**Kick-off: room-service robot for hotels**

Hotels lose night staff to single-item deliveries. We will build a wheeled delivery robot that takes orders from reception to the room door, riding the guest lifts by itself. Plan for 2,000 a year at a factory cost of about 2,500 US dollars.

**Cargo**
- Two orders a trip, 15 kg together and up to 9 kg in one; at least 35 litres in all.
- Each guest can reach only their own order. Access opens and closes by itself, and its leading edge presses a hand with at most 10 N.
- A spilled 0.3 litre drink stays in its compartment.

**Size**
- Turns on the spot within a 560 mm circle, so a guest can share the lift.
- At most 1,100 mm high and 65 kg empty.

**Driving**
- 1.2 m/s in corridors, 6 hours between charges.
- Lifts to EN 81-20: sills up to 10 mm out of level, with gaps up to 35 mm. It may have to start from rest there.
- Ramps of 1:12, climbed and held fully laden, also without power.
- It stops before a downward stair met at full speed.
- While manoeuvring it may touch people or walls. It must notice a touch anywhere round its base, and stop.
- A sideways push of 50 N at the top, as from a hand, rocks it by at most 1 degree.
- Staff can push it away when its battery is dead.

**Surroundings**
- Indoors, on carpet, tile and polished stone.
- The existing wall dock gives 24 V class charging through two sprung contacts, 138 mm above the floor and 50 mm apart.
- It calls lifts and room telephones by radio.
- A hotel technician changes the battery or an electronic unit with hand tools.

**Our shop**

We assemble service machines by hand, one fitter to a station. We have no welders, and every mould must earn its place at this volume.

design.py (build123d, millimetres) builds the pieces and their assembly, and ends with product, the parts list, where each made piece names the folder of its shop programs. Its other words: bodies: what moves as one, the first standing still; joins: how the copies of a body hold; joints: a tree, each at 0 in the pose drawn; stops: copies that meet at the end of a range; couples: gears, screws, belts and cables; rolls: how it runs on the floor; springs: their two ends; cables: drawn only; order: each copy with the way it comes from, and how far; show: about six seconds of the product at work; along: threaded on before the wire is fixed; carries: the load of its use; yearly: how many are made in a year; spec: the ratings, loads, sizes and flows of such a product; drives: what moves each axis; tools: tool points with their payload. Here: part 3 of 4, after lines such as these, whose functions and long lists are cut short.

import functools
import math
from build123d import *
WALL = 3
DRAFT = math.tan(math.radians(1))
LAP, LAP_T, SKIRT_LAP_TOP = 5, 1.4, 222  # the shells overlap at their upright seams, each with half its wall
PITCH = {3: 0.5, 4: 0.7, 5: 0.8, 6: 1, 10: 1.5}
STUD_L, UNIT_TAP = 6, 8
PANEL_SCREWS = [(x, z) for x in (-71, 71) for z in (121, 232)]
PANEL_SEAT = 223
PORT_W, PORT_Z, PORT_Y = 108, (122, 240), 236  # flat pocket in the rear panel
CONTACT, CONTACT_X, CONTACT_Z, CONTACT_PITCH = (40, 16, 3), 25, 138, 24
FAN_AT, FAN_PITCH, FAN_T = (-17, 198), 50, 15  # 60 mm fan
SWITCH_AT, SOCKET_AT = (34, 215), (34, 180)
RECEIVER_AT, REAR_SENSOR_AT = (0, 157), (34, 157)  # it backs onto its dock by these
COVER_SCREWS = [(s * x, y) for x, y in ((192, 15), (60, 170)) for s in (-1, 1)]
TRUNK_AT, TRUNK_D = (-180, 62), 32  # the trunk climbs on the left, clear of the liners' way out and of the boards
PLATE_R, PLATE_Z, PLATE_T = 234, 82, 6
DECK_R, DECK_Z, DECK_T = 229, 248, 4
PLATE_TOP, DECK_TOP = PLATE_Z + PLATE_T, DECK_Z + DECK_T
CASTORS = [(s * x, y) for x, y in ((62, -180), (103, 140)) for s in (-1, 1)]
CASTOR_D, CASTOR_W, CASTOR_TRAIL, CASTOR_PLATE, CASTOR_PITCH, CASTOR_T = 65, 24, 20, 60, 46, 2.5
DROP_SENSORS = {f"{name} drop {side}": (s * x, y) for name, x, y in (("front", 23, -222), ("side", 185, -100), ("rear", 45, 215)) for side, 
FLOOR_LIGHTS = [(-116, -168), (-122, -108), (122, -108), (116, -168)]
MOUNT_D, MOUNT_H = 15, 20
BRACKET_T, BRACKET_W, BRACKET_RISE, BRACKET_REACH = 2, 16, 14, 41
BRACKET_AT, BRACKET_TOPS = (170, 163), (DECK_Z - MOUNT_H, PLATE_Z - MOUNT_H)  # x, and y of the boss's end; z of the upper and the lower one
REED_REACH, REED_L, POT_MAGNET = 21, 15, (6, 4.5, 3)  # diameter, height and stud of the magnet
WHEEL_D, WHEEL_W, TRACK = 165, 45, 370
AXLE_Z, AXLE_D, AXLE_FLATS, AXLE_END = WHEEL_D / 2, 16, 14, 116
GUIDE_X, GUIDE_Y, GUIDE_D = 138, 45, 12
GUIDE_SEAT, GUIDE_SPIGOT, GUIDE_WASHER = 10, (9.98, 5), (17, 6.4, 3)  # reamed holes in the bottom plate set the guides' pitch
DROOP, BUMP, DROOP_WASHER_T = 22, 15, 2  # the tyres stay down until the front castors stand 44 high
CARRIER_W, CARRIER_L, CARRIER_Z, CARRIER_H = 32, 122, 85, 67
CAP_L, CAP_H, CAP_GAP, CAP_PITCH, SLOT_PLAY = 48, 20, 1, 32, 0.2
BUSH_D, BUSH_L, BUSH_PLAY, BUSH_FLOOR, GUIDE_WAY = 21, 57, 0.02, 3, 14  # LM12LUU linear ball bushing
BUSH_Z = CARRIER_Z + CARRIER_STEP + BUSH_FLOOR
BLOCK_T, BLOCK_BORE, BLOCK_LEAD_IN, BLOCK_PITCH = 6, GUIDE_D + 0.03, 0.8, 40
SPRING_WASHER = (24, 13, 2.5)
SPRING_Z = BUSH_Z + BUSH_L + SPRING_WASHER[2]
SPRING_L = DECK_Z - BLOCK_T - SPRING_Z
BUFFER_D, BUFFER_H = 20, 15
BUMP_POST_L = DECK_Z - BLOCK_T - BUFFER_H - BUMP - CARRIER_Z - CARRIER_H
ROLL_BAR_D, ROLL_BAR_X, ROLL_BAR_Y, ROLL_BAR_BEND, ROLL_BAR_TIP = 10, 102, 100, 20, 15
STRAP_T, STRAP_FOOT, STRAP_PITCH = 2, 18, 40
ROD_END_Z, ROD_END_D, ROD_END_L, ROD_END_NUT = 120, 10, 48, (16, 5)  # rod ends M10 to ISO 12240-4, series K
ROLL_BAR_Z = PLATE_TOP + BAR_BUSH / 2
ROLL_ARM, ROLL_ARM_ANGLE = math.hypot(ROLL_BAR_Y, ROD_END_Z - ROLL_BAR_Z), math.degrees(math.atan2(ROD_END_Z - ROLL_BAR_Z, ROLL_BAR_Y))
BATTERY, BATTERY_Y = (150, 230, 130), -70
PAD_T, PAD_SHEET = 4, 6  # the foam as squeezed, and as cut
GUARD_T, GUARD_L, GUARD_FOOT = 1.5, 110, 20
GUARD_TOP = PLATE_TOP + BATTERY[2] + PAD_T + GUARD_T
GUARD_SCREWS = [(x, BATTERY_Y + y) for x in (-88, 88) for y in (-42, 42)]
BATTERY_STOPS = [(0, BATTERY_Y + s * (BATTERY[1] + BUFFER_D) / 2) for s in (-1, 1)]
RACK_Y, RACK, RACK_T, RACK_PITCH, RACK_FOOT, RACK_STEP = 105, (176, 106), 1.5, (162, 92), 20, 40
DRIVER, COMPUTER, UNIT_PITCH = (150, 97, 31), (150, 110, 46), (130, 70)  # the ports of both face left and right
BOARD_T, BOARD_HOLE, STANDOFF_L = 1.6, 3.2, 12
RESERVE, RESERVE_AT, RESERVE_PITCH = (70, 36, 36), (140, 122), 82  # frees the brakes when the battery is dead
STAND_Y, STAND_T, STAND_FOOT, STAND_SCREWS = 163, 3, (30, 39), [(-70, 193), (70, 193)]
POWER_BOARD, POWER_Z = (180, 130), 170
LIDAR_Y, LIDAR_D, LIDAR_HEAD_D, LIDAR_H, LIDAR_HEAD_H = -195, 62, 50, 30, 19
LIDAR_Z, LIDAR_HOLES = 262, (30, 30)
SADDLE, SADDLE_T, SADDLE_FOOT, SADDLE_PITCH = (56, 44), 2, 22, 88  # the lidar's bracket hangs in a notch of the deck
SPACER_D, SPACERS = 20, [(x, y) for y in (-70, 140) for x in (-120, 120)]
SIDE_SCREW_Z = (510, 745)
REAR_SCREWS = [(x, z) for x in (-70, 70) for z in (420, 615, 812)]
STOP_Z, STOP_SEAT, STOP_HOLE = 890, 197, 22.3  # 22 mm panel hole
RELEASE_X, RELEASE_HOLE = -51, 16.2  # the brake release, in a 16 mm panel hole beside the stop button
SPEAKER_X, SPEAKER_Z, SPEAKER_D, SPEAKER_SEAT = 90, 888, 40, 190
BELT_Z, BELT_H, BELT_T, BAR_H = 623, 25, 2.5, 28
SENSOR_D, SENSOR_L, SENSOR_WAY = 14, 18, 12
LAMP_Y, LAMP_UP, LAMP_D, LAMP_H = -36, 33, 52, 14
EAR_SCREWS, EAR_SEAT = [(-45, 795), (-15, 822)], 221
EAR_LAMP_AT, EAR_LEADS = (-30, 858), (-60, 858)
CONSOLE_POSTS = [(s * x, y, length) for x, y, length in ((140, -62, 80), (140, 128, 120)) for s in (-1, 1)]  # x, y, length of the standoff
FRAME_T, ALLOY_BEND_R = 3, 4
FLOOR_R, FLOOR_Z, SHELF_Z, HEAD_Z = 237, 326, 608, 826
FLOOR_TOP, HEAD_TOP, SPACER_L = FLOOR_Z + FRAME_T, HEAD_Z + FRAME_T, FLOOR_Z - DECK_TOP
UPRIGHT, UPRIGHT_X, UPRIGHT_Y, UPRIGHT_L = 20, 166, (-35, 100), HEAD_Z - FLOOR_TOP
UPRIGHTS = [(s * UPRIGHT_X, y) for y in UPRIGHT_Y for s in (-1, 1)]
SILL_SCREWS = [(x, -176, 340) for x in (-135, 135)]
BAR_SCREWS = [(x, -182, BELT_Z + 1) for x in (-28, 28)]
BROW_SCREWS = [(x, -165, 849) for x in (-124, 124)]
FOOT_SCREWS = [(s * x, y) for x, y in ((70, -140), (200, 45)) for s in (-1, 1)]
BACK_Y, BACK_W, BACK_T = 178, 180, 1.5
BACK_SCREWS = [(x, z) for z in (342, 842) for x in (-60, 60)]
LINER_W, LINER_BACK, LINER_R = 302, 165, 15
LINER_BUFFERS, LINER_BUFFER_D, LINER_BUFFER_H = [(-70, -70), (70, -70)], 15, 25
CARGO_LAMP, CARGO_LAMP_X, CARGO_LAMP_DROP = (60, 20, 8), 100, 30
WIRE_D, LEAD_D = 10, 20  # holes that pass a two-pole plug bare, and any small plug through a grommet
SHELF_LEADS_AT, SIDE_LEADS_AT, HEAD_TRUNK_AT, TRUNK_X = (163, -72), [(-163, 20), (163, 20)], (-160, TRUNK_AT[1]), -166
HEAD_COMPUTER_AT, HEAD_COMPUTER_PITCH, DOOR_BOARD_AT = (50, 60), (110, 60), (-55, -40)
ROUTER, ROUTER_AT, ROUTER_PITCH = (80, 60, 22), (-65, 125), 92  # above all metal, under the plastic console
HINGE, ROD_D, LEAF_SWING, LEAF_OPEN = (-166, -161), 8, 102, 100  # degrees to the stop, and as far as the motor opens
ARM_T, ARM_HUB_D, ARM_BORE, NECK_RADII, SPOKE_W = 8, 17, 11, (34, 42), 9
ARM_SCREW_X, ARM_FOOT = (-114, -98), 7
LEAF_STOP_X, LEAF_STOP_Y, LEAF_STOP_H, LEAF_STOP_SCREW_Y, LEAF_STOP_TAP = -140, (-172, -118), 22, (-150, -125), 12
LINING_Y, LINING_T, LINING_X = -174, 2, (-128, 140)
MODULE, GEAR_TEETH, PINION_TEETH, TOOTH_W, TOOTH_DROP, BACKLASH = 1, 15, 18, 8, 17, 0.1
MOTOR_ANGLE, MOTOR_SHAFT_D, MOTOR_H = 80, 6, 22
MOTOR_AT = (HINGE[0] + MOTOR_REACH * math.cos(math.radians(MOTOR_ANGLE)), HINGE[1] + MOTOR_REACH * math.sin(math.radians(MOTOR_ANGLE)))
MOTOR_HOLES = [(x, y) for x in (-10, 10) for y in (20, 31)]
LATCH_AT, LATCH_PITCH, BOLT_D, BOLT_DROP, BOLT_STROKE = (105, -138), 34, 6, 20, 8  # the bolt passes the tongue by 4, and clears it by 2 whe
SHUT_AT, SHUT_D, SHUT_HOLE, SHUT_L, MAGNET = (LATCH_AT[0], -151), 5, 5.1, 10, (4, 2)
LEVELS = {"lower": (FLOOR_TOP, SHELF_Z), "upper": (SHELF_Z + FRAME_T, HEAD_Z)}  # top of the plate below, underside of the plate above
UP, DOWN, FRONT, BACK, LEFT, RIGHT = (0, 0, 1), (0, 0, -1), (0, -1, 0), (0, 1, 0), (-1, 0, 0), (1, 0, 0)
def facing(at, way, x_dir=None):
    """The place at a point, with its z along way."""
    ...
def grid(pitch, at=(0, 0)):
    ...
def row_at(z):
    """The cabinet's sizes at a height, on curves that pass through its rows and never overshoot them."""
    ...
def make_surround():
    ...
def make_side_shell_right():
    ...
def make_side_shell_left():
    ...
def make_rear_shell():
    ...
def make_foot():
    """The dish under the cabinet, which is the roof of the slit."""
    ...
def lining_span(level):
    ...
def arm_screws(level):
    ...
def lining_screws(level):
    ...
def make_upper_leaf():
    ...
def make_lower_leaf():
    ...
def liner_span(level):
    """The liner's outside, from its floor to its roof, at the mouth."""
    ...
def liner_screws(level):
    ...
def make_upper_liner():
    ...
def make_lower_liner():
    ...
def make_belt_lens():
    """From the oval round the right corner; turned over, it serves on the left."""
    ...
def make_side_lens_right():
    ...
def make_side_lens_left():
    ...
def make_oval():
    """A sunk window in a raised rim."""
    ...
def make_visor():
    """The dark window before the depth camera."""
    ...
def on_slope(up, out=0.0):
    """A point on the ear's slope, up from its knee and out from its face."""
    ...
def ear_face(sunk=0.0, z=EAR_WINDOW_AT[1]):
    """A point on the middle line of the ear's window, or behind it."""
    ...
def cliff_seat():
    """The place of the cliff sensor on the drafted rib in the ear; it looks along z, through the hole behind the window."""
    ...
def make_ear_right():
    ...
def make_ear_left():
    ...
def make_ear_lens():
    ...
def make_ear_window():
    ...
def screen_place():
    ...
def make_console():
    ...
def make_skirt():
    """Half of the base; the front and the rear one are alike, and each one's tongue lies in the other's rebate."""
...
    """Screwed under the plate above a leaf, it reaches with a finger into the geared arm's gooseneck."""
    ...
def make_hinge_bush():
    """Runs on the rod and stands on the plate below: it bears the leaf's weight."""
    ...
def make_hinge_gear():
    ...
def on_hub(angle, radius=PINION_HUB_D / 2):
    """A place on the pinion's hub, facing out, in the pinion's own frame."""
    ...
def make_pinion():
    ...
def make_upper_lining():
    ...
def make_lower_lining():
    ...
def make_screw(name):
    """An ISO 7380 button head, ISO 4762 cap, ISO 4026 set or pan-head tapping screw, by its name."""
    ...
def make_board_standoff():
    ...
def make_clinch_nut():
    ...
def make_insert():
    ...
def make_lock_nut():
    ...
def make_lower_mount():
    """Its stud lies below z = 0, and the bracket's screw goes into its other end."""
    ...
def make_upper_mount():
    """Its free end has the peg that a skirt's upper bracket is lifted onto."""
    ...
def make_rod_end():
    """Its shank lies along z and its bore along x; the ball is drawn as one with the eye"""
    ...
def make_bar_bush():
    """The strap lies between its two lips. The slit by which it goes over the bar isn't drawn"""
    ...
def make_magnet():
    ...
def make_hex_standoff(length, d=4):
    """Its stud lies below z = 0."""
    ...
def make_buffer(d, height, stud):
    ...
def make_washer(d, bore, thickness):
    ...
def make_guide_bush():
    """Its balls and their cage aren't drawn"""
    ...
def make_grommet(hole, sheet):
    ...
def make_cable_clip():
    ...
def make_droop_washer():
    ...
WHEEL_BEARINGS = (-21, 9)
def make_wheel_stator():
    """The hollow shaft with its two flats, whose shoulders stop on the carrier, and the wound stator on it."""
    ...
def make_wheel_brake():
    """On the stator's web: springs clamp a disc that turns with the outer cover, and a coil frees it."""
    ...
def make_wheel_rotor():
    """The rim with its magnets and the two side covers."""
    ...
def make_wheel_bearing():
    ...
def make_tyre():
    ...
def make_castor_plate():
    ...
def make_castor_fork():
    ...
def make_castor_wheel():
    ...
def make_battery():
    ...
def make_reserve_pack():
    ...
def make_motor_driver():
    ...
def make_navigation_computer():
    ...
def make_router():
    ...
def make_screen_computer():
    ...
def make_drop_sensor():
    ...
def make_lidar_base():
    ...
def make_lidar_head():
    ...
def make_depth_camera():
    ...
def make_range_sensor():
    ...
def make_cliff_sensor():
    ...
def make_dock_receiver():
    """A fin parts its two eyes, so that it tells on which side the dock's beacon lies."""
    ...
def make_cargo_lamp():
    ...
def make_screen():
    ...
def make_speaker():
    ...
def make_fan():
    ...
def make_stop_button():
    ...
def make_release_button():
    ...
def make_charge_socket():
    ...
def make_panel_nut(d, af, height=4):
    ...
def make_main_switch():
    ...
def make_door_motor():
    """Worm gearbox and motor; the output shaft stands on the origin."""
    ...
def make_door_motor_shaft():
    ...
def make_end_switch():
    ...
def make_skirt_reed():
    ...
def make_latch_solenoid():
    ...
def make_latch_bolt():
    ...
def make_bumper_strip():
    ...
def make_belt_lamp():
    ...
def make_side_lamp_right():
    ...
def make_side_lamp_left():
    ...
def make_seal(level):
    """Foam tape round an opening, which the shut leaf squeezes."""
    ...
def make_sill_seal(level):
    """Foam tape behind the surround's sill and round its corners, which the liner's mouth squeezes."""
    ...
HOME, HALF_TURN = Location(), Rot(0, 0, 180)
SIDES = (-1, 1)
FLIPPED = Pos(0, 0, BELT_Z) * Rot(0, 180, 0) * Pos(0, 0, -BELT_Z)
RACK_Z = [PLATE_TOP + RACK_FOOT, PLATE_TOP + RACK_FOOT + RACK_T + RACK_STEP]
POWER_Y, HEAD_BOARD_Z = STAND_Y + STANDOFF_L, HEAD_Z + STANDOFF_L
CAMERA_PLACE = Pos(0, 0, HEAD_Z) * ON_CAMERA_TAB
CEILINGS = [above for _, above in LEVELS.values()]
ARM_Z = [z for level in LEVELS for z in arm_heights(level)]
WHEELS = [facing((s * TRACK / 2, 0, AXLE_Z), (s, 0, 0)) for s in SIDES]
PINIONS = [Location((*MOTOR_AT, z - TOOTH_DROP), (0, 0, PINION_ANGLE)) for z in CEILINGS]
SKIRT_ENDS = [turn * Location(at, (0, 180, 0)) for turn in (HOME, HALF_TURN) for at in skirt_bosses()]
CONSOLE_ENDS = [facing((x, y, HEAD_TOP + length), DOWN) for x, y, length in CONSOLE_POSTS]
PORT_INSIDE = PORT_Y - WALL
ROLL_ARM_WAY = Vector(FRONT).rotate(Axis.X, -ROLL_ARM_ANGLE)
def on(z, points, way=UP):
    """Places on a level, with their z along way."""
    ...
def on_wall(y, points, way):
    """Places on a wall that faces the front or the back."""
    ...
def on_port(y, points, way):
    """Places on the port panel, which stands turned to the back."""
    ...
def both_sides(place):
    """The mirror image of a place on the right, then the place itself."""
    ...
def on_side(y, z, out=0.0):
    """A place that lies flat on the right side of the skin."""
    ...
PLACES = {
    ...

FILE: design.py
    "Castor wheel": on(CASTOR_D / 2, [(x, y + CASTOR_TRAIL) for x, y in CASTORS], RIGHT),
    "Castor screw": on(PLATE_Z - CASTOR_T, CASTOR_SCREWS, DOWN),
    "Drop sensor": on(PLATE_Z, DROP_SENSORS.values(), DOWN),
    "Drop sensor screw": on(PLATE_Z - 1.5, DROP_SCREWS, DOWN),
    # Drive wheels
    "Wheel stator": WHEELS,
    "Wheel brake": WHEELS,
    "Wheel rotor": WHEELS,
    "Tyre": WHEELS,
    "Wheel bearing": [wheel * Pos(0, 0, z) for wheel in WHEELS for z in WHEEL_BEARINGS],
    "Carrier": on(CARRIER_Z, PILLARS),
    "Clamp cap": on(CARRIER_Z - CAP_GAP, PILLARS),
    "Clamp screw": on(CARRIER_Z - CAP_GAP - CAP_H, [(x, s * CAP_PITCH / 2) for x, _ in PILLARS for s in SIDES], DOWN),
    "Guide bush": on(BUSH_Z, GUIDES),
    "Spring washer": on(BUSH_Z + BUSH_L, GUIDES),
    "Droop washer": on(PLATE_TOP, GUIDES),
    "Spring": on(SPRING_Z, GUIDES),
    "Anti-roll bar": [Location((0, ROLL_BAR_Y, ROLL_BAR_Z), (-ROLL_ARM_ANGLE, 0, 0))],
    "Bar bush": on(ROLL_BAR_Z, BAR_BUSHES, RIGHT),
    "Bar strap": [Location((x, y, PLATE_TOP), (0, 0, 90)) for x, y in BAR_BUSHES],
    "Strap screw": on(PLATE_TOP + STRAP_T, STRAP_SCREWS),
    "Rod end": [facing((s * ROLL_BAR_X, 0, ROD_END_Z), (s, 0, 0), ROLL_ARM_WAY) for s in SIDES],
    "Rod end nut": both_sides(facing((GUIDE_X - CARRIER_W / 2, 0, ROD_END_Z), LEFT)),
    "Upper block": on(DECK_Z, PILLARS, DOWN),
    "Bump post": on(DECK_Z - BLOCK_T, PILLARS, DOWN),
    "Spacer": on(DECK_TOP, SPACERS),
    "Spacer screw": on(DECK_Z, SPACERS, DOWN) + on(FLOOR_TOP, SPACERS),
    "Pillar screw": on(DECK_TOP, BLOCK_SCREWS),
    "Buffer": on(DECK_Z - BLOCK_T - BUMP_POST_L, PILLARS, DOWN) + on(PLATE_TOP, BATTERY_STOPS),
    # Battery and electronics in the base
    "Battery": [Pos(0, BATTERY_Y, PLATE_TOP)],
    "Battery pad": [Pos(0, BATTERY_Y, GUARD_TOP - GUARD_T - PAD_SHEET)],
    "Battery guard": [Pos(0, BATTERY_Y, PLATE_TOP)],
    "Guard screw": on(PLATE_TOP + GUARD_T, GUARD_SCREWS),
    "Reserve pack": [Location((*RESERVE_AT, PLATE_TOP), (0, 0, 90))],
    "Reserve screw": on(PLATE_TOP + 2, RESERVE_SCREWS),
    "Board stand": [facing((0, STAND_Y, PLATE_TOP), BACK, LEFT)],
    "Stand screw": on(PLATE_TOP + STAND_T, STAND_SCREWS),

    "Power board": [facing((0, POWER_Y, POWER_Z), BACK, LEFT)],
    "Rack foot": on(PLATE_TOP, RACK_POSTS),
    "Rack standoff": on(RACK_Z[0] + RACK_T, RACK_POSTS),
    "Board shelf": [Pos(0, RACK_Y, z) for z in RACK_Z],
    "Motor driver": [Pos(0, RACK_Y, RACK_Z[0] + RACK_T)],
    "Navigation computer": [Pos(0, RACK_Y, RACK_Z[1] + RACK_T)],
    "Rack screw": [place for z in RACK_Z for place in on(z, grid(UNIT_PITCH, (0, RACK_Y)), DOWN)] + on(RACK_Z[1] + RACK_T, RACK_POSTS),
    "Board standoff": on_wall(STAND_Y, POWER_POSTS, BACK) + on(HEAD_Z, HEAD_POSTS),
    "Board screw": on_wall(POWER_Y + BOARD_T, POWER_POSTS, BACK) + on(HEAD_BOARD_Z + BOARD_T, HEAD_POSTS[:4]) + on(HEAD_BOARD_Z + 2, HEAD_POSTS[4:]),
    "Light board": [facing((*at, PLATE_Z), DOWN, way) for at, way in zip(FLOOR_LIGHTS, (RIGHT, LEFT) * 2)] + both_sides(on_side(*EAR_LAMP_AT, 0.1)),
    "Lidar saddle": [Pos(0, LIDAR_Y, DECK_Z - SADDLE_T)],
    "Saddle screw": on(DECK_Z - SADDLE_T, SADDLE_SCREWS, DOWN),
    "Lidar base": [Pos(0, LIDAR_Y, LIDAR_Z)],
    "Lidar head": [Pos(0, LIDAR_Y, LIDAR_Z + LIDAR_H)],
    "Lidar screw": on(LIDAR_Z - SADDLE_T, grid(LIDAR_HOLES, (0, LIDAR_Y)), DOWN),
    # Base shells
    "Skirt": [HOME, HALF_TURN],
    "Bumper strip": [HOME, HALF_TURN],
    "Skirt bracket": [end * Pos(0, 0, -BRACKET_RISE) for end in SKIRT_ENDS],
    "Skirt screw": [end * facing((0, BRACKET_T, 0), BACK) for end in SKIRT_ENDS],
    "Upper mount": on(DECK_Z, MOUNTS, DOWN),
    "Lower mount": on(PLATE_Z, MOUNTS, DOWN),
    "Bracket screw": on(BRACKET_TOPS[1] - BRACKET_T, MOUNTS, DOWN),
    "Skirt magnet": on(DECK_Z, REEDS, DOWN) + on(PLATE_Z, REEDS, DOWN),
    "Skirt reed": [place for z in BRACKET_TOPS for place in on(z - BRACKET_T, REEDS, DOWN)],
    "Front panel": [HOME],
    "Port panel": [HALF_TURN],
    "Panel screw": on_wall(WALL - PANEL_SEAT, PANEL_SCREWS, BACK) + on_port(PANEL_SEAT - WALL, PANEL_SCREWS, BACK),
    "Charge contact": on_port(PORT_Y, [(s * CONTACT_X, CONTACT_Z) for s in SIDES], FRONT),
    "Contact screw": on_port(PORT_INSIDE, contact_screws(), BACK),
    "Fan": on_port(PORT_INSIDE, [FAN_AT], BACK),
    "Fan screw": on_port(PORT_Y, grid((FAN_PITCH, FAN_PITCH), FAN_AT), FRONT),
    "Lock nut": on_port(PORT_INSIDE - FAN_T, grid((FAN_PITCH, FAN_PITCH), FAN_AT), BACK),
    "Main switch": on_port(PORT_Y, [SWITCH_AT], FRONT),
    "Charge socket": on_port(PORT_Y, [SOCKET_AT], FRONT),
    "Socket nut": on_port(PORT_INSIDE, [SOCKET_AT], BACK) + on_wall(STOP_SEAT - WALL, [(RELEASE_X, STOP_Z)], FRONT),
    "Dock receiver": on_port(PORT_Y, [RECEIVER_AT], FRONT),
    "Base cover": [HOME],
    "Cover screw": on(DECK_TOP + WALL, COVER_SCREWS),
    # Cabinet frame
    "Foot": [HOME],
    "Foot screw": on(FLOOR_TOP, FOOT_SCREWS),
    "Floor plate": [Pos(0, 0, FLOOR_Z)],
    "Upright": on(FLOOR_TOP, UPRIGHTS),
    "Upright screw": on(FLOOR_Z, UPRIGHTS, DOWN) + on(HEAD_TOP, UPRIGHTS),
    "Shelf": [Pos(0, 0, SHELF_Z)],
    "Shelf screw": [place for y in UPRIGHT_Y for place in both_sides(facing((UPRIGHT_X + UPRIGHT / 2, y, SHELF_SCREW_Z), RIGHT))],
    "Head plate": [Pos(0, 0, HEAD_Z)],
    "Grommet": on(HEAD_Z, [SHELF_LEADS_AT, *SIDE_LEADS_AT]),
    "Frame grommet": on(FLOOR_Z, [TRUNK_AT]) + on(HEAD_Z, [HEAD_TRUNK_AT]),
    "Sensor grommet": on_wall(BAR_SCREWS[0][1], [(0, BELT_Z)], BACK),
    "Back plate": [facing((0, BACK_Y + BACK_T, 0), FRONT)],
    "Back screw": on_wall(BACK_Y + BACK_T, BACK_SCREWS, BACK),
    "Clinch nut": [
        *[place for y in UPRIGHT_Y for place in both_sides(facing((UPRIGHT_X - UPRIGHT / 2 - FRAME_T, y, SHELF_SCREW_Z), LEFT))],
        *on(SHELF_Z, LINER_BUFFERS, DOWN),
        *on(FLOOR_Z, LINER_BUFFERS, DOWN),
        *on_wall(BACK_Y - FRAME_T, BACK_SCREWS, FRONT),
        *on_wall(BACK_Y, REAR_SCREWS, FRONT),
    ],
    "Cable clip": [facing((UPRIGHT / 2 - UPRIGHT_X, TRUNK_AT[1], SHELF_SCREW_Z), LEFT)],
    "Liner buffer": [place for below, _ in LEVELS.values() for place in on(below, LINER_BUFFERS)],
    "Lower liner": [HOME],
    "Upper liner": [HOME],
    "Cargo lamp": on_wall(LINER_BACK - WALL, [(CARGO_LAMP_X, liner_span(level)[1] - CARGO_LAMP_DROP) for level in LEVELS], FRONT),
    "Liner screw": on_wall(BACK_Y + BACK_T, liner_screws("lower") + liner_screws("upper"), BACK),
    # Door gear; the lower leaf's pieces come first
    "Hinge rod": on(FLOOR_TOP, [HINGE]),
    "Rod screw": on(FLOOR_Z, [HINGE], DOWN),
    "Lower distance tube": on(ARM_Z[0] + ARM_T, [HINGE]),
    "Upper distance tube": on(ARM_Z[2] + ARM_T, [HINGE]),
    "Hinge arm": [Pos(*HINGE, z) for z in ARM_Z],
    "Hinge bush": [facing((*HINGE, z + ARM_T), DOWN) for z in ARM_Z[::2]],
    "Hinge gear": [Location((*HINGE, z), (0, 0, MOTOR_ANGLE)) for z in ARM_Z[1::2]],
    "Pinion": PINIONS,
    "Pinion set screw": [pinion * on_hub(SET_SCREW_ANGLE, MOTOR_SHAFT_D / 2 - 0.5 + 5) for pinion in PINIONS],
    "Magnet": [Pos(*SHUT_AT, lining_span(level)[1] + LINING_T) for level in LEVELS],
    "End switch": [Pos(*SHUT_AT, z + FRAME_T) for z in CEILINGS],
    "Door motor": [Pos(*MOTOR_AT, z + FRAME_T) for z in CEILINGS],
    "Door motor shaft": [Pos(*MOTOR_AT, z + FRAME_T) for z in CEILINGS],
    "Latch solenoid": [Pos(*LATCH_AT, z + FRAME_T) for z in CEILINGS],
    "Latch bolt": [Pos(*LATCH_AT, z + FRAME_T) for z in CEILINGS],
    "Door gear screw": [place for z in CEILINGS for place in on(z, MOTOR_SCREWS + LATCH_SCREWS, DOWN)],
    "Leaf stop": [facing((LEAF_STOP_X - ARM_T / 2, 0, z), RIGHT) for z in CEILINGS],
    "Leaf stop screw": [place for z in CEILINGS for place in on(z + FRAME_T, LEAF_STOP_SCREWS)],
    "Lower leaf": [HOME],
    "Upper leaf": [HOME],
    "Lower lining": [facing((0, LINING_Y, 0), FRONT)],
    "Upper lining": [facing((0, LINING_Y, 0), FRONT)],
    "Lining screw": on_wall(LINING_Y + LINING_T, lining_screws("lower") + lining_screws("upper"), BACK),
    "Arm screw": on_wall(LINING_Y + LINING_T + ARM_FOOT, arm_screws("lower") + arm_screws("upper"), BACK),
    # Cabinet shells
    "Surround": [HOME],
    "Surround screw": [facing((x, y + FRAME_T, z), BACK) for x, y, z in SILL_SCREWS + BAR_SCREWS + BROW_SCREWS],
    "Lower seal": [HOME],
    "Upper seal": [HOME],
    "Lower sill seal": [HOME],
    "Upper sill seal": [HOME],
    "Belt lens": [FLIPPED, HOME],
    "Belt lamp": [FLIPPED, HOME],
    "Oval": [HOME],
    "Visor": [HOME],
    "Range sensor": on_wall(0.3 - row_at(BELT_Z)[0], [(0, BELT_Z)], FRONT) + on_port(PORT_Y, [REAR_SENSOR_AT], FRONT),
    "Cliff sensor": both_sides(cliff_seat()),
    "Side shell left": [HOME],
    "Side shell right": [HOME],
    "Side screw": [place for y in UPRIGHT_Y for z in SIDE_SCREW_Z for place in both_sides(facing((UPRIGHT_X - UPRIGHT / 2, y, z), LEFT))],
    "Side lens left": [HOME],
    "Side lens right": [HOME],
    "Side lamp left": [HOME],
    "Side lamp right": [HOME],
    "Ear left": [HOME],
    "Ear right": [HOME],
    "Ear screw": [place for y, z in EAR_SCREWS for place in both_sides(facing((EAR_SEAT - WALL, y, z), LEFT))],
    "Ear lens": both_sides(Plane(on_slope(LAMP_UP), x_dir=BACK, z_dir=Vector(on_slope(0, 1)) - Vector(on_slope(0))).location),
    "Ear window": both_sides(facing(ear_face(), (2 * DRAFT, -1, 0), (1, 2 * DRAFT, 0))),
    "Rear shell": [HOME],
    "Rear screw": on_wall(BACK_Y + BACK_T + WALL, REAR_SCREWS, BACK),
    "Stop button": on_wall(STOP_SEAT, [(0, STOP_Z)], BACK),
    "Button nut": on_wall(STOP_SEAT - WALL, [(0, STOP_Z)], FRONT),
    "Release button": on_wall(STOP_SEAT, [(RELEASE_X, STOP_Z)], BACK),
    "Speaker": on_wall(SPEAKER_SEAT, [(s * SPEAKER_X, SPEAKER_Z) for s in SIDES], FRONT),
    # Head
    "Door board": [Pos(*DOOR_BOARD_AT, HEAD_BOARD_Z)],
    "Screen computer": [Pos(*HEAD_COMPUTER_AT, HEAD_BOARD_Z)],
    "Router": [Pos(*ROUTER_AT, HEAD_BOARD_Z)],
    "Depth camera": [CAMERA_PLACE],
    "Camera screw": [CAMERA_PLACE * facing((x, y, -FRAME_T), DOWN) for x, y in CAMERA_SCREWS],
    "Console": [HOME],
    "Screen": [screen_place()],
    "Insert": CONSOLE_ENDS + on(FLOOR_Z, FOOT_SCREWS),
    "Short standoff": CONSOLE_ENDS[:2],
    "Long standoff": CONSOLE_ENDS[2:],
    "Console screw": on(HEAD_Z, [p[:2] for p in CONSOLE_POSTS], DOWN),
}

# Machine screws are bought with a thread-locking patch.
SCREWS = {
    "Post screw": "ISO7380 M6x16",
    "Spacer screw": "ISO7380 M6x16",
    "Pillar screw": "ISO7380 M6x10",
    "Clamp screw": "ISO4762 M6x35",
    "Castor screw": "ISO7380 M5x8",
    "Guard screw": "ISO7380 M5x8",
    "Stand screw": "ISO7380 M5x8",
    "Strap screw": "ISO7380 M5x8",
    "Bracket screw": "ISO7380 M5x8",
    "Upright screw": "ISO7380 M5x16",
    "Rack screw": "ISO7380 M4x8",
    "Reserve screw": "ISO7380 M4x8",
    "Leaf stop screw": "ISO7380 M4x12",
    "Fan screw": "ISO7380 M4x25",
    "Saddle screw": "ISO7380 M4x6",
    "Foot screw": "ISO7380 M4x8",
    "Cover screw": "ISO7380 M4x8",
    "Shelf screw": "ISO7380 M4x25",
    "Back screw": "ISO7380 M4x8",
    "Rod screw": "ISO7380 M4x12",
    "Rear screw": "ISO7380 M4x8",
    "Console screw": "ISO7380 M4x10",
    "Drop sensor screw": "ISO7380 M3x6",
    "Board screw": "ISO7380 M3x6",
    "Lidar screw": "ISO7380 M3x8",
    "Contact screw": "ISO7380 M3x6",
    "Door gear screw": "ISO7380 M3x8",
    "Camera screw": "ISO7380 M3x8",
    "Pinion set screw": "ISO4026 M4x5",
    "Skirt screw": "TAPPING 4.2x13",
    "Panel screw": "TAPPING 4.2x13",
    "Liner screw": "TAPPING 4.2x13",
    "Lining screw": "TAPPING 4.2x13",
    "Surround screw": "TAPPING 4.2x13",
    "Ear screw": "TAPPING 4.2x13",
    "Arm screw": "TAPPING 4.2x19",
    "Side screw": "TAPPING 4.2x32",
}


def copies(name, piece=None):
    """A piece at each of its places; a screw is known by its name."""
    piece = make_screw(SCREWS[name]) if piece is None else piece
    return [place * piece for place in PLACES[name]]


if __name__ == "__main__":
    assembly = Compound(
        children=[
            *copies("Bottom plate", make_bottom_plate()),  # Bottom plate
            *copies("Deck", make_deck()),  # Deck
            *copies("Plate grommet", make_grommet(TRUNK_D, PLATE_T)),  # Plate grommet
            *copies("Trunk grommet", make_grommet(TRUNK_D, DECK_T)),  # Trunk grommet
            *copies("Post", make_post()),  # Post
            *copies("Guide", make_guide()),  # Guide
            *copies("Guide washer", make_washer(*GUIDE_WASHER)),  # Guide washer
            *copies("Post screw"),  # Post screw
            *copies("Castor plate", make_castor_plate()),  # Castor plate
            *copies("Castor fork", make_castor_fork()),  # Castor fork
            *copies("Castor wheel", make_castor_wheel()),  # Castor wheel
            *copies("Castor screw"),  # Castor screw
            *copies("Drop sensor", make_drop_sensor()),  # Drop sensor
            *copies("Drop sensor screw"),  # Drop sensor screw
            *copies("Wheel stator", make_wheel_stator()),  # Wheel stator
            *copies("Wheel brake", make_wheel_brake()),  # Wheel brake
            *copies("Wheel rotor", make_wheel_rotor()),  # Wheel rotor
            *copies("Tyre", make_tyre()),  # Tyre
            *copies("Wheel bearing", make_wheel_bearing()),  # Wheel bearing
            *copies("Carrier", make_carrier()),  # Carrier
            *copies("Clamp cap", make_clamp_cap()),  # Clamp cap
            *copies("Clamp screw"),  # Clamp screw
            *copies("Guide bush", make_guide_bush()),  # Guide bush
            *copies("Spring washer", make_washer(*SPRING_WASHER)),  # Spring washer
            *copies("Droop washer", make_droop_washer()),  # Droop washer
            *copies("Spring", make_spring()),  # Spring
            *copies("Anti-roll bar", make_anti_roll_bar()),  # Anti-roll bar
            *copies("Bar bush", make_bar_bush()),  # Bar bush
            *copies("Bar strap", make_bar_strap()),  # Bar strap
            *copies("Strap screw"),  # Strap screw
            *copies("Rod end", make_rod_end()),  # Rod end
            *copies("Rod end nut", make_panel_nut(ROD_END_D, *ROD_END_NUT)),  # Rod end nut
            *copies("Upper block", make_upper_block()),  # Upper block
            *copies("Bump post", make_hex_standoff(BUMP_POST_L, 6)),  # Bump post
            *copies("Spacer", make_spacer()),  # Spacer
            *copies("Spacer screw"),  # Spacer screw
            *copies("Pillar screw"),  # Pillar screw
            *copies("Buffer", make_buffer(BUFFER_D, BUFFER_H, 6)),  # Buffer
            *copies("Battery", make_battery()),  # Battery
            *copies("Battery pad", make_battery_pad()),  # Battery pad
            *copies("Battery guard", make_battery_guard()),  # Battery guard
            *copies("Guard screw"),  # Guard screw
            *copies("Reserve pack", make_reserve_pack()),  # Reserve pack
            *copies("Reserve screw"),  # Reserve screw
            *copies("Board stand", make_board_stand()),  # Board stand
            *copies("Stand screw"),  # Stand screw
            *copies("Power board", make_power_board()),  # Power board
            *copies("Rack foot", make_hex_standoff(RACK_FOOT)),  # Rack foot
            *copies("Rack standoff", make_hex_standoff(RACK_STEP)),  # Rack standoff
            *copies("Board shelf", make_board_shelf()),  # Board shelf
            *copies("Motor driver", make_motor_driver()),  # Motor driver
            *copies("Navigation computer", make_navigation_computer()),  # Navigation computer
            *copies("Rack screw"),  # Rack screw
            *copies("Board standoff", make_board_standoff()),  # Board standoff
            *copies("Board screw"),  # Board screw
            *copies("Light board", make_light_board()),  # Light board
            *copies("Lidar saddle", make_lidar_saddle()),  # Lidar saddle
            *copies("Saddle screw"),  # Saddle screw
            *copies("Lidar base", make_lidar_base()),  # Lidar base
            *copies("Lidar head", make_lidar_head()),  # Lidar head
            *copies("Lidar screw"),  # Lidar screw
            *copies("Skirt", make_skirt()),  # Skirt
            *copies("Bumper strip", make_bumper_strip()),  # Bumper strip
            *copies("Skirt bracket", make_skirt_bracket()),  # Skirt bracket
            *copies("Skirt screw"),  # Skirt screw
            *copies("Upper mount", make_upper_mount()),  # Upper mount
            *copies("Lower mount", make_lower_mount()),  # Lower mount
            *copies("Bracket screw"),  # Bracket screw
            *copies("Skirt reed", make_skirt_reed()),  # Skirt reed
            *copies("Skirt magnet", make_buffer(*POT_MAGNET)),  # Skirt magnet
            *copies("Front panel", make_front_panel()),  # Front panel
            *copies("Port panel", make_port_panel()),  # Port panel
            *copies("Panel screw"),  # Panel screw
            *copies("Charge contact", make_charge_contact()),  # Charge contact
            *copies("Contact screw"),  # Contact screw
            *copies("Fan", make_fan()),  # Fan
            *copies("Fan screw"),  # Fan screw
            *copies("Lock nut", make_lock_nut()),  # Lock nut
            *copies("Main switch", make_main_switch()),  # Main switch
            *copies("Charge socket", make_charge_socket()),  # Charge socket
            *copies("Socket nut", make_panel_nut(16, 19)),  # Socket nut
            *copies("Dock receiver", make_dock_receiver()),  # Dock receiver
            *copies("Base cover", make_base_cover()),  # Base cover
            *copies("Cover screw"),  # Cover screw
            *copies("Foot", make_foot()),  # Foot
            *copies("Foot screw"),  # Foot screw
            *copies("Floor plate", make_floor_plate()),  # Floor plate
            *copies("Upright", make_upright()),  # Upright
            *copies("Upright screw"),  # Upright screw
            *copies("Shelf", make_shelf()),  # Shelf
            *copies("Shelf screw"),  # Shelf screw
            *copies("Head plate", make_head_plate()),  # Head plate
            *copies("Grommet", make_grommet(LEAD_D, FRAME_T)),  # Grommet
            *copies("Frame grommet", make_grommet(TRUNK_D, FRAME_T)),  # Frame grommet
            *copies("Sensor grommet", make_grommet(SENSOR_WAY, FRAME_T)),  # Sensor grommet
            *copies("Back plate", make_back_plate()),  # Back plate
            *copies("Back screw"),  # Back screw
            *copies("Clinch nut", make_clinch_nut()),  # Clinch nut
            *copies("Cable clip", make_cable_clip()),  # Cable clip
            *copies("Liner buffer", make_buffer(LINER_BUFFER_D, LINER_BUFFER_H, 4)),  # Liner buffer
            *copies("Lower liner", make_lower_liner()),  # Lower liner
            *copies("Upper liner", make_upper_liner()),  # Upper liner
            *copies("Cargo lamp", make_cargo_lamp()),  # Cargo lamp
            *copies("Liner screw"),  # Liner screw
            *copies("Hinge rod", make_hinge_rod()),  # Hinge rod
            *copies("Rod screw"),  # Rod screw
            *copies("Lower distance tube", make_lower_distance_tube()),  # Lower distance tube
            *copies("Upper distance tube", make_upper_distance_tube()),  # Upper distance tube
            *copies("Hinge arm", make_hinge_arm()),  # Hinge arm
            *copies("Hinge bush", make_hinge_bush()),  # Hinge bush
            *copies("Hinge gear", make_hinge_gear()),  # Hinge gear
            *copies("Pinion", make_pinion()),  # Pinion
            *copies("Pinion set screw"),  # Pinion set screw
            *copies("Magnet", make_magnet()),  # Magnet
            *copies("End switch", make_end_switch()),  # End switch
            *copies("Door motor", make_door_motor()),  # Door motor
            *copies("Door motor shaft", make_door_motor_shaft()),  # Door motor shaft
            *copies("Latch solenoid", make_latch_solenoid()),  # Latch solenoid
            *copies("Latch bolt", make_latch_bolt()),  # Latch bolt
            *copies("Door gear screw"),  # Door gear screw
            *copies("Leaf stop", make_leaf_stop()),  # Leaf stop
            *copies("Leaf stop screw"),  # Leaf stop screw
            *copies("Lower leaf", make_lower_leaf()),  # Lower leaf
            *copies("Upper leaf", make_upper_leaf()),  # Upper leaf
            *copies("Lower lining", make_lower_lining()),  # Lower lining
            *copies("Upper lining", make_upper_lining()),  # Upper lining
            *copies("Lining screw"),  # Lining screw
            *copies("Arm screw"),  # Arm screw
            *copies("Surround", make_surround()),  # Surround
            *copies("Surround screw"),  # Surround screw
            *copies("Lower seal", make_seal("lower")),  # Lower seal
            *copies("Upper seal", make_seal("upper")),  # Upper seal
            *copies("Lower sill seal", make_sill_seal("lower")),  # Lower sill seal
            *copies("Upper sill seal", make_sill_seal("upper")),  # Upper sill seal
            *copies("Belt lens", make_belt_lens()),  # Belt lens
            *copies("Belt lamp", make_belt_lamp()),  # Belt lamp
            *copies("Oval", make_oval()),  # Oval
            *copies("Visor", make_visor()),  # Visor
            *copies("Range sensor", make_range_sensor()),  # Range sensor
            *copies("Cliff sensor", make_cliff_sensor()),  # Cliff sensor
            *copies("Side shell left", make_side_shell_left()),  # Side shell left
            *copies("Side shell right", make_side_shell_right()),  # Side shell right
            *copies("Side screw"),  # Side screw
            *copies("Side lens left", make_side_lens_left()),  # Side lens left
            *copies("Side lens right", make_side_lens_right()),  # Side lens right
            *copies("Side lamp left", make_side_lamp_left()),  # Side lamp left
            *copies("Side lamp right", make_side_lamp_right()),  # Side lamp right
            *copies("Ear left", make_ear_left()),  # Ear left
            *copies("Ear right", make_ear_right()),  # Ear right
            *copies("Ear screw"),  # Ear screw
            *copies("Ear lens", make_ear_lens()),  # Ear lens
            *copies("Ear window", make_ear_window()),  # Ear window
            *copies("Rear shell", make_rear_shell()),  # Rear shell
            *copies("Rear screw"),  # Rear screw
            *copies("Stop button", make_stop_button()),  # Stop button
            *copies("Button nut", make_panel_nut(22, 27)),  # Button nut
            *copies("Release button", make_release_button()),  # Release button
            *copies("Speaker", make_speaker()),  # Speaker
            *copies("Door board", make_door_board()),  # Door board
            *copies("Screen computer", make_screen_computer()),  # Screen computer
            *copies("Router", make_router()),  # Router
            *copies("Depth camera", make_depth_camera()),  # Depth camera
            *copies("Camera screw"),  # Camera screw
            *copies("Console", make_console()),  # Console
            *copies("Screen", make_screen()),  # Screen
            *copies("Insert", make_insert()),  # Insert
            *copies("Short standoff", make_hex_standoff(CONSOLE_POSTS[0][2])),  # Short standoff
            *copies("Long standoff", make_hex_standoff(CONSOLE_POSTS[2][2])),  # Long standoff
            *copies("Console screw"),  # Console screw
        ]
    )


# ---------------------------------------------------------------- The product


def the(name, *numbers):
    """The names of some copies of a piece, or of all."""
    return [f"{name}-{k}" for k in numbers or range(1, len(PLACES[name]) + 1)]


def one(name, number=1):
    return f"{name}-{number}"


def made(material, finish, *names):
    return {name: {"folder": name.lower().replace(" ", "_").replace("-", "_"), "material": material, "finish": finish} for name in names}


def bought(name, grams, finish="black plastic", material="ABS", **more):
    return {"bought": name, "grams": grams, "finish": finish, "material": material, **more}


def taps(d, points, depth=UNIT_TAP):
    return [{"male": False, "d": d, "pitch": PITCH[d], "from": [x, y, 0], "to": [x, y, depth]} for x, y in points]


def thread(male, d, pitch, z0, z1):
    return {"male": male, "d": d, "pitch": pitch, "from": [0, 0, z0], "to": [0, 0, z1]}


def hex_standoff(length, d=4):
    threads = [thread(True, d, PITCH[d], 0, -STUD_L), thread(False, d, PITCH[d], length, length - 10)]
    return bought(f"hex standoff M{d} x {length}, male-female", round(length * {4: 0.33, 6: 0.72}[d]), "brass", "brass C360", threads=threads)


def mount(ends, *more):
    return bought(f"rubber mount 15 x 20, M5 {ends}, 45 Shore A", 10, "black rubber", "rubber", threads=[thread(True, 5, PITCH[5], 0, -STUD_L), *more])


WHITE, CYAN, DARK = "#f2f0ec plastic", "#19d2f5 plastic", "#0c0e12 plastic"
HUB_WHEEL = "6.5 inch brushless servo hub motor wheel 24 V 160 W, 8 N m rated and 15 N m peak, with Hall sensors, 1400-line encoder and spring-applied brake 4 N m, 24 V 8 W"
CASTOR = "swivel plate castor 65 mm, PU tread, 50 kg"
LIDAR = "360 degree lidar 5 V 2 W, 25 m, with its own motor"
GEARMOTOR = "worm gear motor 24 V 8 W, 400:1, 2.5 N m, 10 rpm, with pilot boss, encoder, and a slip clutch set to 3.2 N m"
SOLENOID = "solenoid bolt actuator 12 V 5 W, 8 mm stroke, 4 N out and 8 N home, spring return"
FOAM_TAPE = "self-adhesive soft open-cell PU foam tape 3 x 3.5, 2.5 kPa at 25 %"
SILL_TAPE = "self-adhesive closed-cell EPDM foam tape 5 x 3"
STRIP = "flexible LED strip 12 V 1.5 W, 10 mm, self-adhesive"

PIECES = {
    **made("ABS", WHITE, "Skirt", "Front panel", "Port panel", "Base cover", "Foot", "Surround", "Side shell left", "Side shell right", "Rear shell"),
    **made("ABS", WHITE, "Upper leaf", "Lower leaf", "Ear left", "Ear right"),
    **made("ABS", "#d5d8dc plastic", "Upper liner", "Lower liner"),
    **made("PC-ABS", "#34373a plastic", "Console"),
    **made("PC", CYAN, "Belt lens", "Side lens left", "Side lens right", "Ear lens"),
    **made("PC", DARK, "Oval", "Visor"),
    **made("acrylic", DARK, "Ear window"),
    **made("mild steel S235", "dark grey paint", "Bottom plate", "Deck"),
    **made("mild steel S235", "zinc steel", "Floor plate", "Shelf", "Upper block", "Board stand"),
    **made("steel C45", "zinc steel", "Hinge arm", "Leaf stop"),
    **made("spring steel", "blackened steel", "Anti-roll bar"),
    **made("steel DC01", "zinc steel", "Battery guard", "Skirt bracket", "Back plate", "Bar strap"),
    **made("aluminium 5052-H32", "aluminium", "Head plate", "Board shelf", "Lidar saddle", "Upper lining", "Lower lining"),
    **made("aluminium 6061-T6", "aluminium", "Post", "Spacer", "Carrier", "Clamp cap"),
    **made("aluminium 6063-T6", "aluminium", "Upright", "Lower distance tube", "Upper distance tube"),
    **made("hardened shaft steel", "steel", "Guide", "Hinge rod"),
    **made("spring steel", "steel", "Spring"),
    **made("brass C360", "brass", "Hinge gear"),
    **made("free-cutting steel 11SMnPb30", "blackened steel", "Pinion"),
    **made("acetal (POM)", "white plastic", "Hinge bush"),
    **made("brass C260", "nickel", "Charge contact"),
    **made("foam", "black foam", "Battery pad"),
    **made("FR4", "green", "Power board", "Door board", "Light board"),
    **{name: {"bought": size} for name, size in SCREWS.items()},
    "Board standoff": {"bought": "STANDOFF M3x12"},
    "Clinch nut": {"bought": "CLINCH M4"},
    "Insert": {"bought": "INSERT M4x6"},
    "Lock nut": {"bought": "ISO10511 M4"},
    "Spring washer": {"bought": "ISO7089 M12"},
    "Guide washer": bought("thick hardened washer DIN 6340 M6", 4.6, "blackened steel", "steel C45"),
    "Rod end nut": {"bought": "ISO4035 M10"},
    "Rod end": bought("rod end M10 male, bore 10, ISO 12240-4 series K, maintenance-free", 56, "zinc steel", "steel C45", threads=[thread(True, ROD_END_D, PITCH[ROD_END_D], 14, ROD_END_L)]),
    "Bar bush": bought("slit polyurethane anti-roll bar bush, bore 10, 16 x 16 x 20, with lips", 5, "black plastic", "TPU"),
    "Upper mount": mount("stud and plain peg"),
    "Lower mount": mount("male-female", thread(False, 5, PITCH[5], MOUNT_H, MOUNT_H - UNIT_TAP)),
    "Bump post": hex_standoff(BUMP_POST_L, 6),
    "Magnet": {"bought": "MAGNET 4x2"},
    "Rack foot": hex_standoff(RACK_FOOT),
    "Rack standoff": hex_standoff(RACK_STEP),
    "Short standoff": hex_standoff(CONSOLE_POSTS[0][2]),
    "Long standoff": hex_standoff(CONSOLE_POSTS[2][2]),
    "Buffer": bought("rubber buffer 20 x 15 with M6 stud", 12, "black rubber", "rubber", threads=[thread(True, 6, PITCH[6], 0, -STUD_L)]),
    "Liner buffer": bought("rubber buffer 15 x 25 with M4 stud", 8, "black rubber", "rubber", threads=[thread(True, 4, PITCH[4], 0, -STUD_L)]),
    "Guide bush": bought("linear ball bushing LM12LUU, 12 x 21 x 57, sealed", 80, "steel", "bearing steel 100Cr6"),

    "Droop washer": bought("rubber washer 11.7 x 20 x 2", 0.5, "black rubber", "rubber"),
    "Grommet": bought("push-in rubber grommet for a 20 mm hole in 3 mm sheet", 1.3, "black rubber", "rubber"),
    "Frame grommet": bought("push-in rubber grommet for a 32 mm hole in 3 mm sheet", 2.2, "black rubber", "rubber"),
    "Sensor grommet": bought("push-in rubber grommet for a 12 mm hole in 3 mm sheet", 0.6, "black rubber", "rubber"),
    "Plate grommet": bought("push-in rubber grommet for a 32 mm hole in 6 mm sheet", 2.8, "black rubber", "rubber"),
    "Trunk grommet": bought("push-in rubber grommet for a 32 mm hole in 4 mm sheet", 2.4, "black rubber", "rubber"),
    "Cable clip": bought("self-adhesive releasable cable clip 30 x 16", 3, "white plastic", "PA6"),
    "Wheel stator": bought(HUB_WHEEL, 1750, "steel", "steel C45"),
    "Wheel brake": bought(HUB_WHEEL, 500, "zinc steel", "mild steel S235"),
    "Wheel rotor": bought(HUB_WHEEL, 1150, "aluminium", "aluminium A380"),
    "Wheel bearing": bought(HUB_WHEEL, 39, "steel", "bearing steel 100Cr6"),
    "Tyre": bought(HUB_WHEEL, 310, "black rubber", "TPU"),
    "Castor plate": bought(CASTOR, 115, "zinc steel", "mild steel S235"),
    "Castor fork": bought(CASTOR, 110, "zinc steel", "mild steel S235"),
    "Castor wheel": bought(CASTOR, 90, "dark grey plastic", "PA6"),
    "Battery": bought("lithium iron phosphate battery pack 24 V 30 Ah with 50 A protection board (BMS), thermistor and charge gauge on RS-485", 6800, "#1f6fd0 plastic"),
    "Reserve pack": bought("primary lithium pack 24 V 1.5 Ah, 8 x CR123A, not rechargeable, with PTC protection", 160),
    "Motor driver": bought("two-channel servo motor driver 24 V, 15 A rated and 30 A peak a channel, CAN, enable input and brake terminals", 450, "black paint", "aluminium 6063-T6", threads=taps(4, grid(UNIT_PITCH))),
    "Navigation computer": bought("fanless navigation computer 24 V 25 W with inertial unit and CAN", 950, "aluminium", "aluminium 6063-T6", threads=taps(4, grid(UNIT_PITCH))),
    "Router": bought("4G and Wi-Fi router 12 V 4 W with built-in antennas", 150),
    "Screen computer": bought("Android screen computer 12 V 8 W with audio amplifier", 190, "black paint", "aluminium 6063-T6"),
    "Screen": bought("8 inch touch screen display 12 V 4 W with cover glass", 270, "#5b6b7c plastic", "glass"),
    "Drop sensor": bought("infrared drop sensor 5 V 0.1 W", 4),
    "Lidar base": bought(LIDAR, 120, threads=taps(3, grid(LIDAR_HOLES))),
    "Lidar head": bought(LIDAR, 55),
    "Depth camera": bought("USB depth camera module 5 V 2 W, field 79 x 58 degrees", 30, "dark grey paint", "aluminium 6061-T6", threads=taps(3, CAMERA_SCREWS)),
    "Dock receiver": bought("infrared dock receiver with two eyes, 5 V 0.1 W", 5),
    "Range sensor": bought("time-of-flight range sensor 5 V 0.2 W", 5),
    "Cliff sensor": bought("time-of-flight cliff sensor 5 V 0.2 W, 2 m, 50 Hz, with switching output, self-adhesive", 2),
    "Skirt magnet": bought("pot magnet 6 x 4.5 with M3 stud", 1.2, "nickel", "mild steel S235", threads=[thread(True, 3, PITCH[3], 0, -STUD_L)]),
    "Skirt reed": bought("reed proximity sensor 24 V, barrel 5 mm, closed at its magnet", 1),
    "Speaker": bought("speaker 40 mm, 4 ohm 3 W", 30),
    "Fan": bought("fan 60 x 15, 12 V 1.5 W", 45),
    "Main switch": {"bought": "SWITCH rocker"},
    "Stop button": bought("emergency stop button 22 mm, latching, two normally closed contacts, 24 V 3 A", 45, "#d01818 plastic", threads=[thread(True, 22, 1, 0, -12)]),
    "Release button": bought("push button 16 mm, momentary, normally open, 24 V 3 A", 12, "#e8b818 plastic", threads=[thread(True, 16, 1, 0, -10)]),
    "Button nut": bought("panel nut M22 x 1", 4, threads=[thread(False, 22, 1, 0, 4)]),
    "Charge socket": bought("GX16 charge socket, 2 pins, 10 A", 14, "nickel", "zinc", threads=[thread(True, 16, 1, 0, -10)]),
    "Socket nut": bought("panel nut M16 x 1", 4, "nickel", "brass C360", threads=[thread(False, 16, 1, 0, 4)]),
    "Door motor": bought(GEARMOTOR, 165, "zinc steel", "zinc", threads=taps(3, MOTOR_HOLES)),
    "Door motor shaft": bought(GEARMOTOR, 18, "steel", "steel C45"),
    "End switch": bought("Hall proximity switch 5 V, barrel 5 mm", 1),
    "Latch solenoid": bought(SOLENOID, 55, "zinc steel", "mild steel S235", threads=taps(3, [(x - LATCH_AT[0], 0) for x, _ in LATCH_SCREWS])),
    "Latch bolt": bought(SOLENOID, 10, "steel", "stainless steel 430"),
    "Bumper strip": bought("self-adhesive ribbon switch bumper strip 16 x 2, 24 V", 35, "#1c3fa8 plastic", "PVC"),
    "Belt lamp": bought(STRIP, 4, "white plastic", "PET"),
    "Side lamp left": bought(STRIP + ", left", 5, "white plastic", "PET"),
    "Side lamp right": bought(STRIP + ", right", 5, "white plastic", "PET"),
    "Lower seal": bought(FOAM_TAPE + ", 1.1 m", 0.5, "dark grey foam", "foam"),
    "Upper seal": bought(FOAM_TAPE + ", 0.95 m", 0.5, "dark grey foam", "foam"),
    "Lower sill seal": bought(SILL_TAPE + ", 0.38 m", 0.8, "black foam", "foam"),
    "Upper sill seal": bought(SILL_TAPE + ", 0.34 m", 0.7, "black foam", "foam"),
    "Cargo lamp": bought("sealed LED cabinet lamp 12 V 0.5 W, IP67, self-adhesive", 10, "white plastic", "PC"),
}

BODIES, JOINTS, STOPS, SPRINGS, COUPLES, DRIVES = {"chassis": []}, [], [], [], [], []
JOINS = [
    *[[nut, plate, "press"] for nut, plate in zip(the("Board standoff"), the("Board stand") * len(POWER_POSTS) + the("Head plate") * len(HEAD_POSTS))],
    *[[nut, plate, "press"] for nut, plate in zip(the("Clinch nut"), the("Shelf") * 6 + the("Floor plate") * 4 + the("Head plate") * 2 + the("Back plate") * len(REAR_SCREWS))],
    *[[insert, shell, "press"] for insert, shell in zip(the("Insert"), the("Console") * 4 + the("Foot") * 4)],  # they are set with heat
    [one("Cable clip"), one("Shelf"), "glue"],
    *[[board, on_what, "glue"] for board, on_what in zip(the("Light board"), the("Bottom plate") * 4 + [one("Side shell left"), one("Side shell right")])],
    *[[lamp, one(f"{level.title()} liner"), "glue"] for lamp, level in zip(the("Cargo lamp"), LEVELS)],
    *[[sensor, one("Port panel"), "glue"] for sensor in the("Dock receiver") + the("Range sensor", 2)],
    *[[reed, bracket, "glue"] for reed, bracket in zip(the("Skirt reed"), the("Skirt bracket"))],
    *[[piece, one("Surround"), "glue"] for piece in the("Belt lens") + the("Belt lamp") + the("Oval") + the("Visor") + the("Lower seal") + the("Upper seal") + the("Lower sill seal") + the("Upper sill seal") + the("Range sensor", 1)],
    *[[speaker, one("Rear shell"), "glue"] for speaker in the("Speaker")],
    [one("Screen"), one("Console"), "glue"],
    [one("Battery pad"), one("Battery guard"), "glue"],
    [one("Main switch"), one("Port panel"), "snap"],
    *[[washer, guide, "press"] for washer, guide in zip(the("Droop washer"), the("Guide"))],
]


def joint(name, kind, on_body, members, at, axis, **more):
    BODIES[name] = members
    JOINTS.append({"name": name, "type": kind, "on": on_body, "moves": name, "at": list(at), "axis": list(axis), **more})


for k, side in enumerate(("left", "right"), 1):
    x, pair = SIDES[k - 1], (2 * k - 1, 2 * k)
    carried = [one(piece, k) for piece in ("Carrier", "Clamp cap", "Wheel stator", "Wheel brake", "Rod end", "Rod end nut")]
    carried += [one(piece, n) for piece in ("Wheel bearing", "Clamp screw", "Guide bush", "Spring washer") for n in pair]
    joint(f"{side} suspension", "slide", "chassis", carried, (x * GUIDE_X, 0, CARRIER_Z), UP, range=[-DROOP, BUMP])  # at 0 on a flat floor; it droops where the floor falls away
    joint(f"{side} wheel", "hinge", f"{side} suspension", [one("Wheel rotor", k), one("Tyre", k)], (x * TRACK / 2, 0, AXLE_Z), RIGHT)
    STOPS += [{"joint": f"{side} suspension", "at": -DROOP, "between": [one("Carrier", k), one("Droop washer", pair[0])]}, {"joint": f"{side} suspension", "at": BUMP, "between": [one("Carrier", k), one("Buffer", k)]}]
    SPRINGS += [{"copy": one("Spring", n), "from": [f"{side} suspension", [*GUIDES[n - 1], SPRING_Z]], "to": ["chassis", [*GUIDES[n - 1], SPRING_Z + SPRING_L]]} for n in pair]
    DRIVES.append({"joint": f"{side} wheel", "by": [one("Wheel stator", k), one("Wheel rotor", k)], "rated": 8, "peak": 15, "speed": 830, "brake": True})  # the driver limits it to 1.2 m/s
    JOINS += [[bush, one("Carrier", k), "glue"] for bush in the("Guide bush", *pair)]  # with retaining compound
    JOINS += [[one("Bumper strip", k), one("Skirt", k), "glue"]]
    JOINS += [[one(f"Side {piece} {side}"), one(f"Side shell {side}"), "glue"] for piece in ("lens", "lamp")]
    JOINS += [[piece, one(f"Ear {side}"), "glue"] for piece in (one("Ear lens", k), one("Ear window", k), one("Cliff sensor", k))]

SPRINGS.append({"copy": one("Anti-roll bar"), "from": ["left suspension", [-ROLL_BAR_X, 0, ROD_END_Z]], "to": ["right suspension", [ROLL_BAR_X, 0, ROD_END_Z]]})

for k, (x, y) in enumerate(CASTORS, 1):
    joint(f"swivel {k}", "hinge", "chassis", [one("Castor fork", k)], (x, y, PLATE_Z), UP, holds_by="load")  # the floor's drag turns it
    joint(f"castor {k}", "hinge", f"swivel {k}", [one("Castor wheel", k)], (x, y + CASTOR_TRAIL, CASTOR_D / 2), RIGHT)

for k, level in enumerate(LEVELS, 1):
    pair, z, name = (2 * k - 1, 2 * k), CEILINGS[k - 1], level.title()
    hung = [one(f"{name} leaf"), one(f"{name} lining"), one(f"{name} distance tube"), one("Magnet", k), one("Hinge bush", k), one("Hinge gear", k), *the("Hinge arm", *pair), *the("Lining screw", *pair), *the("Arm screw", *range(4 * k - 3, 4 * k + 1))]
    joint(f"{level} latch", "slide", "chassis", [one("Latch bolt", k)], (*LATCH_AT, z), UP, range=[0, BOLT_STROKE])
    joint(f"{level} leaf", "hinge", "chassis", hung, (*HINGE, z), DOWN, range=[0, LEAF_SWING], after={f"{level} latch": BOLT_STROKE})
    joint(f"{level} pinion", "hinge", "chassis", [one(piece, k) for piece in ("Door motor shaft", "Pinion", "Pinion set screw")], (*MOTOR_AT, z), UP)
    STOPS.append({"joint": f"{level} leaf", "at": LEAF_SWING, "between": [one("Hinge arm", pair[1]), one("Leaf stop", k)]})
    COUPLES.append({"follows": f"{level} pinion", "drive": f"{level} leaf", "ratio": GEAR_TEETH / PINION_TEETH, "between": [one("Pinion", k), one("Hinge gear", k)]})
    DRIVES.append({"joint": f"{level} leaf", "by": [one("Door motor", k), one("Door motor shaft", k)], "rated": 1.9, "peak": 2.4, "speed": 45, "brake": True})  # no brake as such: the worm locks itself
    DRIVES.append({"joint": f"{level} latch", "by": [one("Latch solenoid", k), one("Latch bolt", k)], "rated": 4, "peak": 8, "speed": 80})
    JOINS += [[one("Hinge bush", k), one("Hinge arm", pair[0]), "press"], [one("Hinge gear", k), one("Hinge arm", pair[1]), "press"], [one("Magnet", k), one(f"{name} lining"), "glue"]]
    JOINS += [[one("End switch", k), one(("Shelf", "Head plate")[k - 1]), "glue"]]  # untouched: the tongue's magnet works it

joint("lidar", "hinge", "chassis", the("Lidar head"), (0, LIDAR_Y, LIDAR_Z), UP)
DRIVES.append({"joint": "lidar", "by": [one("Lidar base"), one("Lidar head")], "rated": 0.005, "peak": 0.01, "speed": 3600})


def put(names, way=UP, travel=40, **more):
    return {"put": [names] if isinstance(names, str) else names, "from": list(way), "travel": travel, **more}


def first(names):
    return {"put": [names] if isinstance(names, str) else names}


def group(name, way, travel, *steps, **more):
    """What is built aside, and then put in as one."""
    return [{"group": name, "steps": list(steps)}, put(f"@{name}", way, travel, **more)]


def span(name, start, count):
    return the(name, *range(start, start + count))


def wheel_unit(k):
    """A carrier with its wheel, pushed onto an arm of the anti-roll bar."""
    pair, (out, inward) = (2 * k - 1, 2 * k), (LEFT, RIGHT) if k == 1 else (RIGHT, LEFT)
    return group(
        f"wheel unit {k}", ROLL_ARM_WAY, 40,
        first(one("Carrier", k)),
        put(the("Guide bush", *pair)),
        *group(f"rod end {k}", inward, 40, first(one("Rod end", k)), put(one("Rod end nut", k), out)),
        put([one("Wheel stator", k), one("Wheel brake", k), *the("Wheel bearing", *pair), one("Wheel rotor", k), one("Tyre", k)], DOWN, 140),
        put(one("Clamp cap", k), DOWN),
        put(the("Clamp screw", *pair), DOWN),
    )


def block_unit(k):
    """With the wheels hanging, the guides' tips stand above the free springs and find the block first; it is then pressed down with 23 N."""
    return group(f"upper block {k}", UP, 90, first(one("Upper block", k)), put(one("Bump post", k), DOWN), put(one("Buffer", k), DOWN))


def skirt_unit(k, *panel_steps):
    """A skirt slides in low, is lifted onto the pegs of its upper mounts, and is screwed to the lower ones; it comes off with all else in place."""
    out, inward = (FRONT, BACK) if k == 1 else (BACK, FRONT)
    steps = [
        *panel_steps,
        put(one("Skirt", k), inward, 280),
        put(span("Panel screw", 4 * k - 3, 4), inward),
        put(span("Skirt bracket", 4 * k - 3, 4), inward),
        put(span("Skirt screw", 4 * k - 3, 4), inward),
        put(one("Bumper strip", k), out, 270),
        *([put(the("Skirt reed"), DOWN, 20)] if k == 1 else []),
    ]
    way_out = [[0, 0, -STUD_L - 1], [0, 270 * out[1], 0]]
    return [{"group": f"skirt {k}", "steps": steps}, {"put": [f"@skirt {k}"], "path": way_out}, put(span("Bracket screw", 2 * k - 1, 2), DOWN, 70)]


def hinge_unit(k, name):
    """A leaf's two arms and the tube between them, threaded onto the rod."""
    return [
        *group(f"bearing arm {k}", UP, 520, first(one("Hinge arm", 2 * k - 1)), put(one("Hinge bush", k), DOWN)),
        put(one(f"{name} distance tube"), UP, 450),
        *group(f"geared arm {k}", UP, 300, first(one("Hinge arm", 2 * k)), put(one("Hinge gear", k), UP)),
    ]


def door_drive(k):
    """Gearmotor, pinion, stop, shut switch and latch, on the plate above their leaf."""
    return [
        put([one("Door motor", k), one("Door motor shaft", k)]),
        put([one("Latch solenoid", k), one("Latch bolt", k)]),
        put(span("Door gear screw", 6 * k - 5, 6), DOWN),
        put(one("End switch", k), UP, 30),
        put(one("Pinion", k), DOWN, 30),
        put(one("Pinion set screw", k), LEFT, 30),
        put(one("Leaf stop", k), DOWN),
        put(span("Leaf stop screw", 2 * k - 1, 2)),
    ]


def leaf_unit(k, name):
    steps = first(one(f"{name} leaf")), put(one(f"{name} lining"), BACK), put(span("Lining screw", 2 * k - 1, 2), BACK), put(one("Magnet", k), UP, 5)
    return [*group(f"{name} leaf", FRONT, 130, *steps, aside={one("Latch bolt", k): [0, 0, BOLT_STROKE]}), put(span("Arm screw", 4 * k - 3, 4), BACK)]


def side_unit(k, side):
    """A side shell comes in a little behind its place, and slides forward under the surround's edge."""
    out, inward = (LEFT, RIGHT) if k == 1 else (RIGHT, LEFT)
    ear = first(one(f"Ear {side}")), put(one("Cliff sensor", k), inward), put(one("Ear window", k), FRONT), put(one("Ear lens", k), out)
    steps = [
        first(one(f"Side shell {side}")),
        put([one(f"Side lens {side}"), one("Light board", 4 + k)], out, 70),
        put(one(f"Side lamp {side}"), inward),
        *group(f"{side} ear", out, 60, *ear),
        put(the("Ear screw", k, k + 2), inward, 60),
    ]
    way_out = [[0, LAP + 0.5, 0], [90 * out[0], 0, 0]]
    return [{"group": f"{side} side", "steps": steps}, {"put": [f"@{side} side"], "path": way_out}, put(the("Side screw", *range(k, 9, 2)), inward)]


# Service: the rear skirt opens the power board, with the battery's plug and the fuses, and the reserve pack. Two screws behind the board free its stand,
# and the shelves with computer and driver then draw out to the back. With the front skirt off and the guard loosened, the battery slides out once its
# front buffer is unscrewed, and the lidar drops out on its saddle. Wheels, castors and drop sensors come off from below.
# With the rear shell off and the cargo lamps unplugged, the back plate draws out with both liners, which opens the door gear and the screws of console
# and side shells; all other leads run beside the liners.
BASE_BOARD_POSTS, CAMERA_WAY = len(POWER_POSTS), Plane(CAMERA_PLACE).z_dir
ORDER = [
    first(one("Bottom plate")),
    put(the("Plate grommet")),
    put(the("Guide") + the("Post")),
    put(span("Guide washer", 1, 4), DOWN, 70),
    put(span("Post screw", 1, 10), DOWN, 70),
    *[put([one(piece, k) for piece in ("Castor plate", "Castor fork", "Castor wheel")], DOWN) for k in range(1, 5)],
    put(the("Castor screw"), DOWN, 70),
    put(the("Drop sensor") + span("Light board", 1, 4) + the("Lower mount") + the("Skirt magnet", 3, 4), DOWN),
    put(the("Drop sensor screw"), DOWN),
    put(the("Droop washer"), UP, 190),
    *group("axle", UP, 220, first(one("Anti-roll bar")), {"put": the("Bar bush"), "along": one("Anti-roll bar")}, *wheel_unit(1), *wheel_unit(2)),
    put(the("Bar strap")),
    put(the("Strap screw")),
    put(the("Spring washer"), UP, 100),
    put(the("Spring"), UP, 100),
    *block_unit(1),
    *block_unit(2),
    put(span("Guide washer", 5, 4)),
    put(span("Post screw", 17, 4)),
    put(span("Buffer", 3, 2) + the("Reserve pack")),
    put(the("Reserve screw")),
    put(one("Battery"), UP, 190),
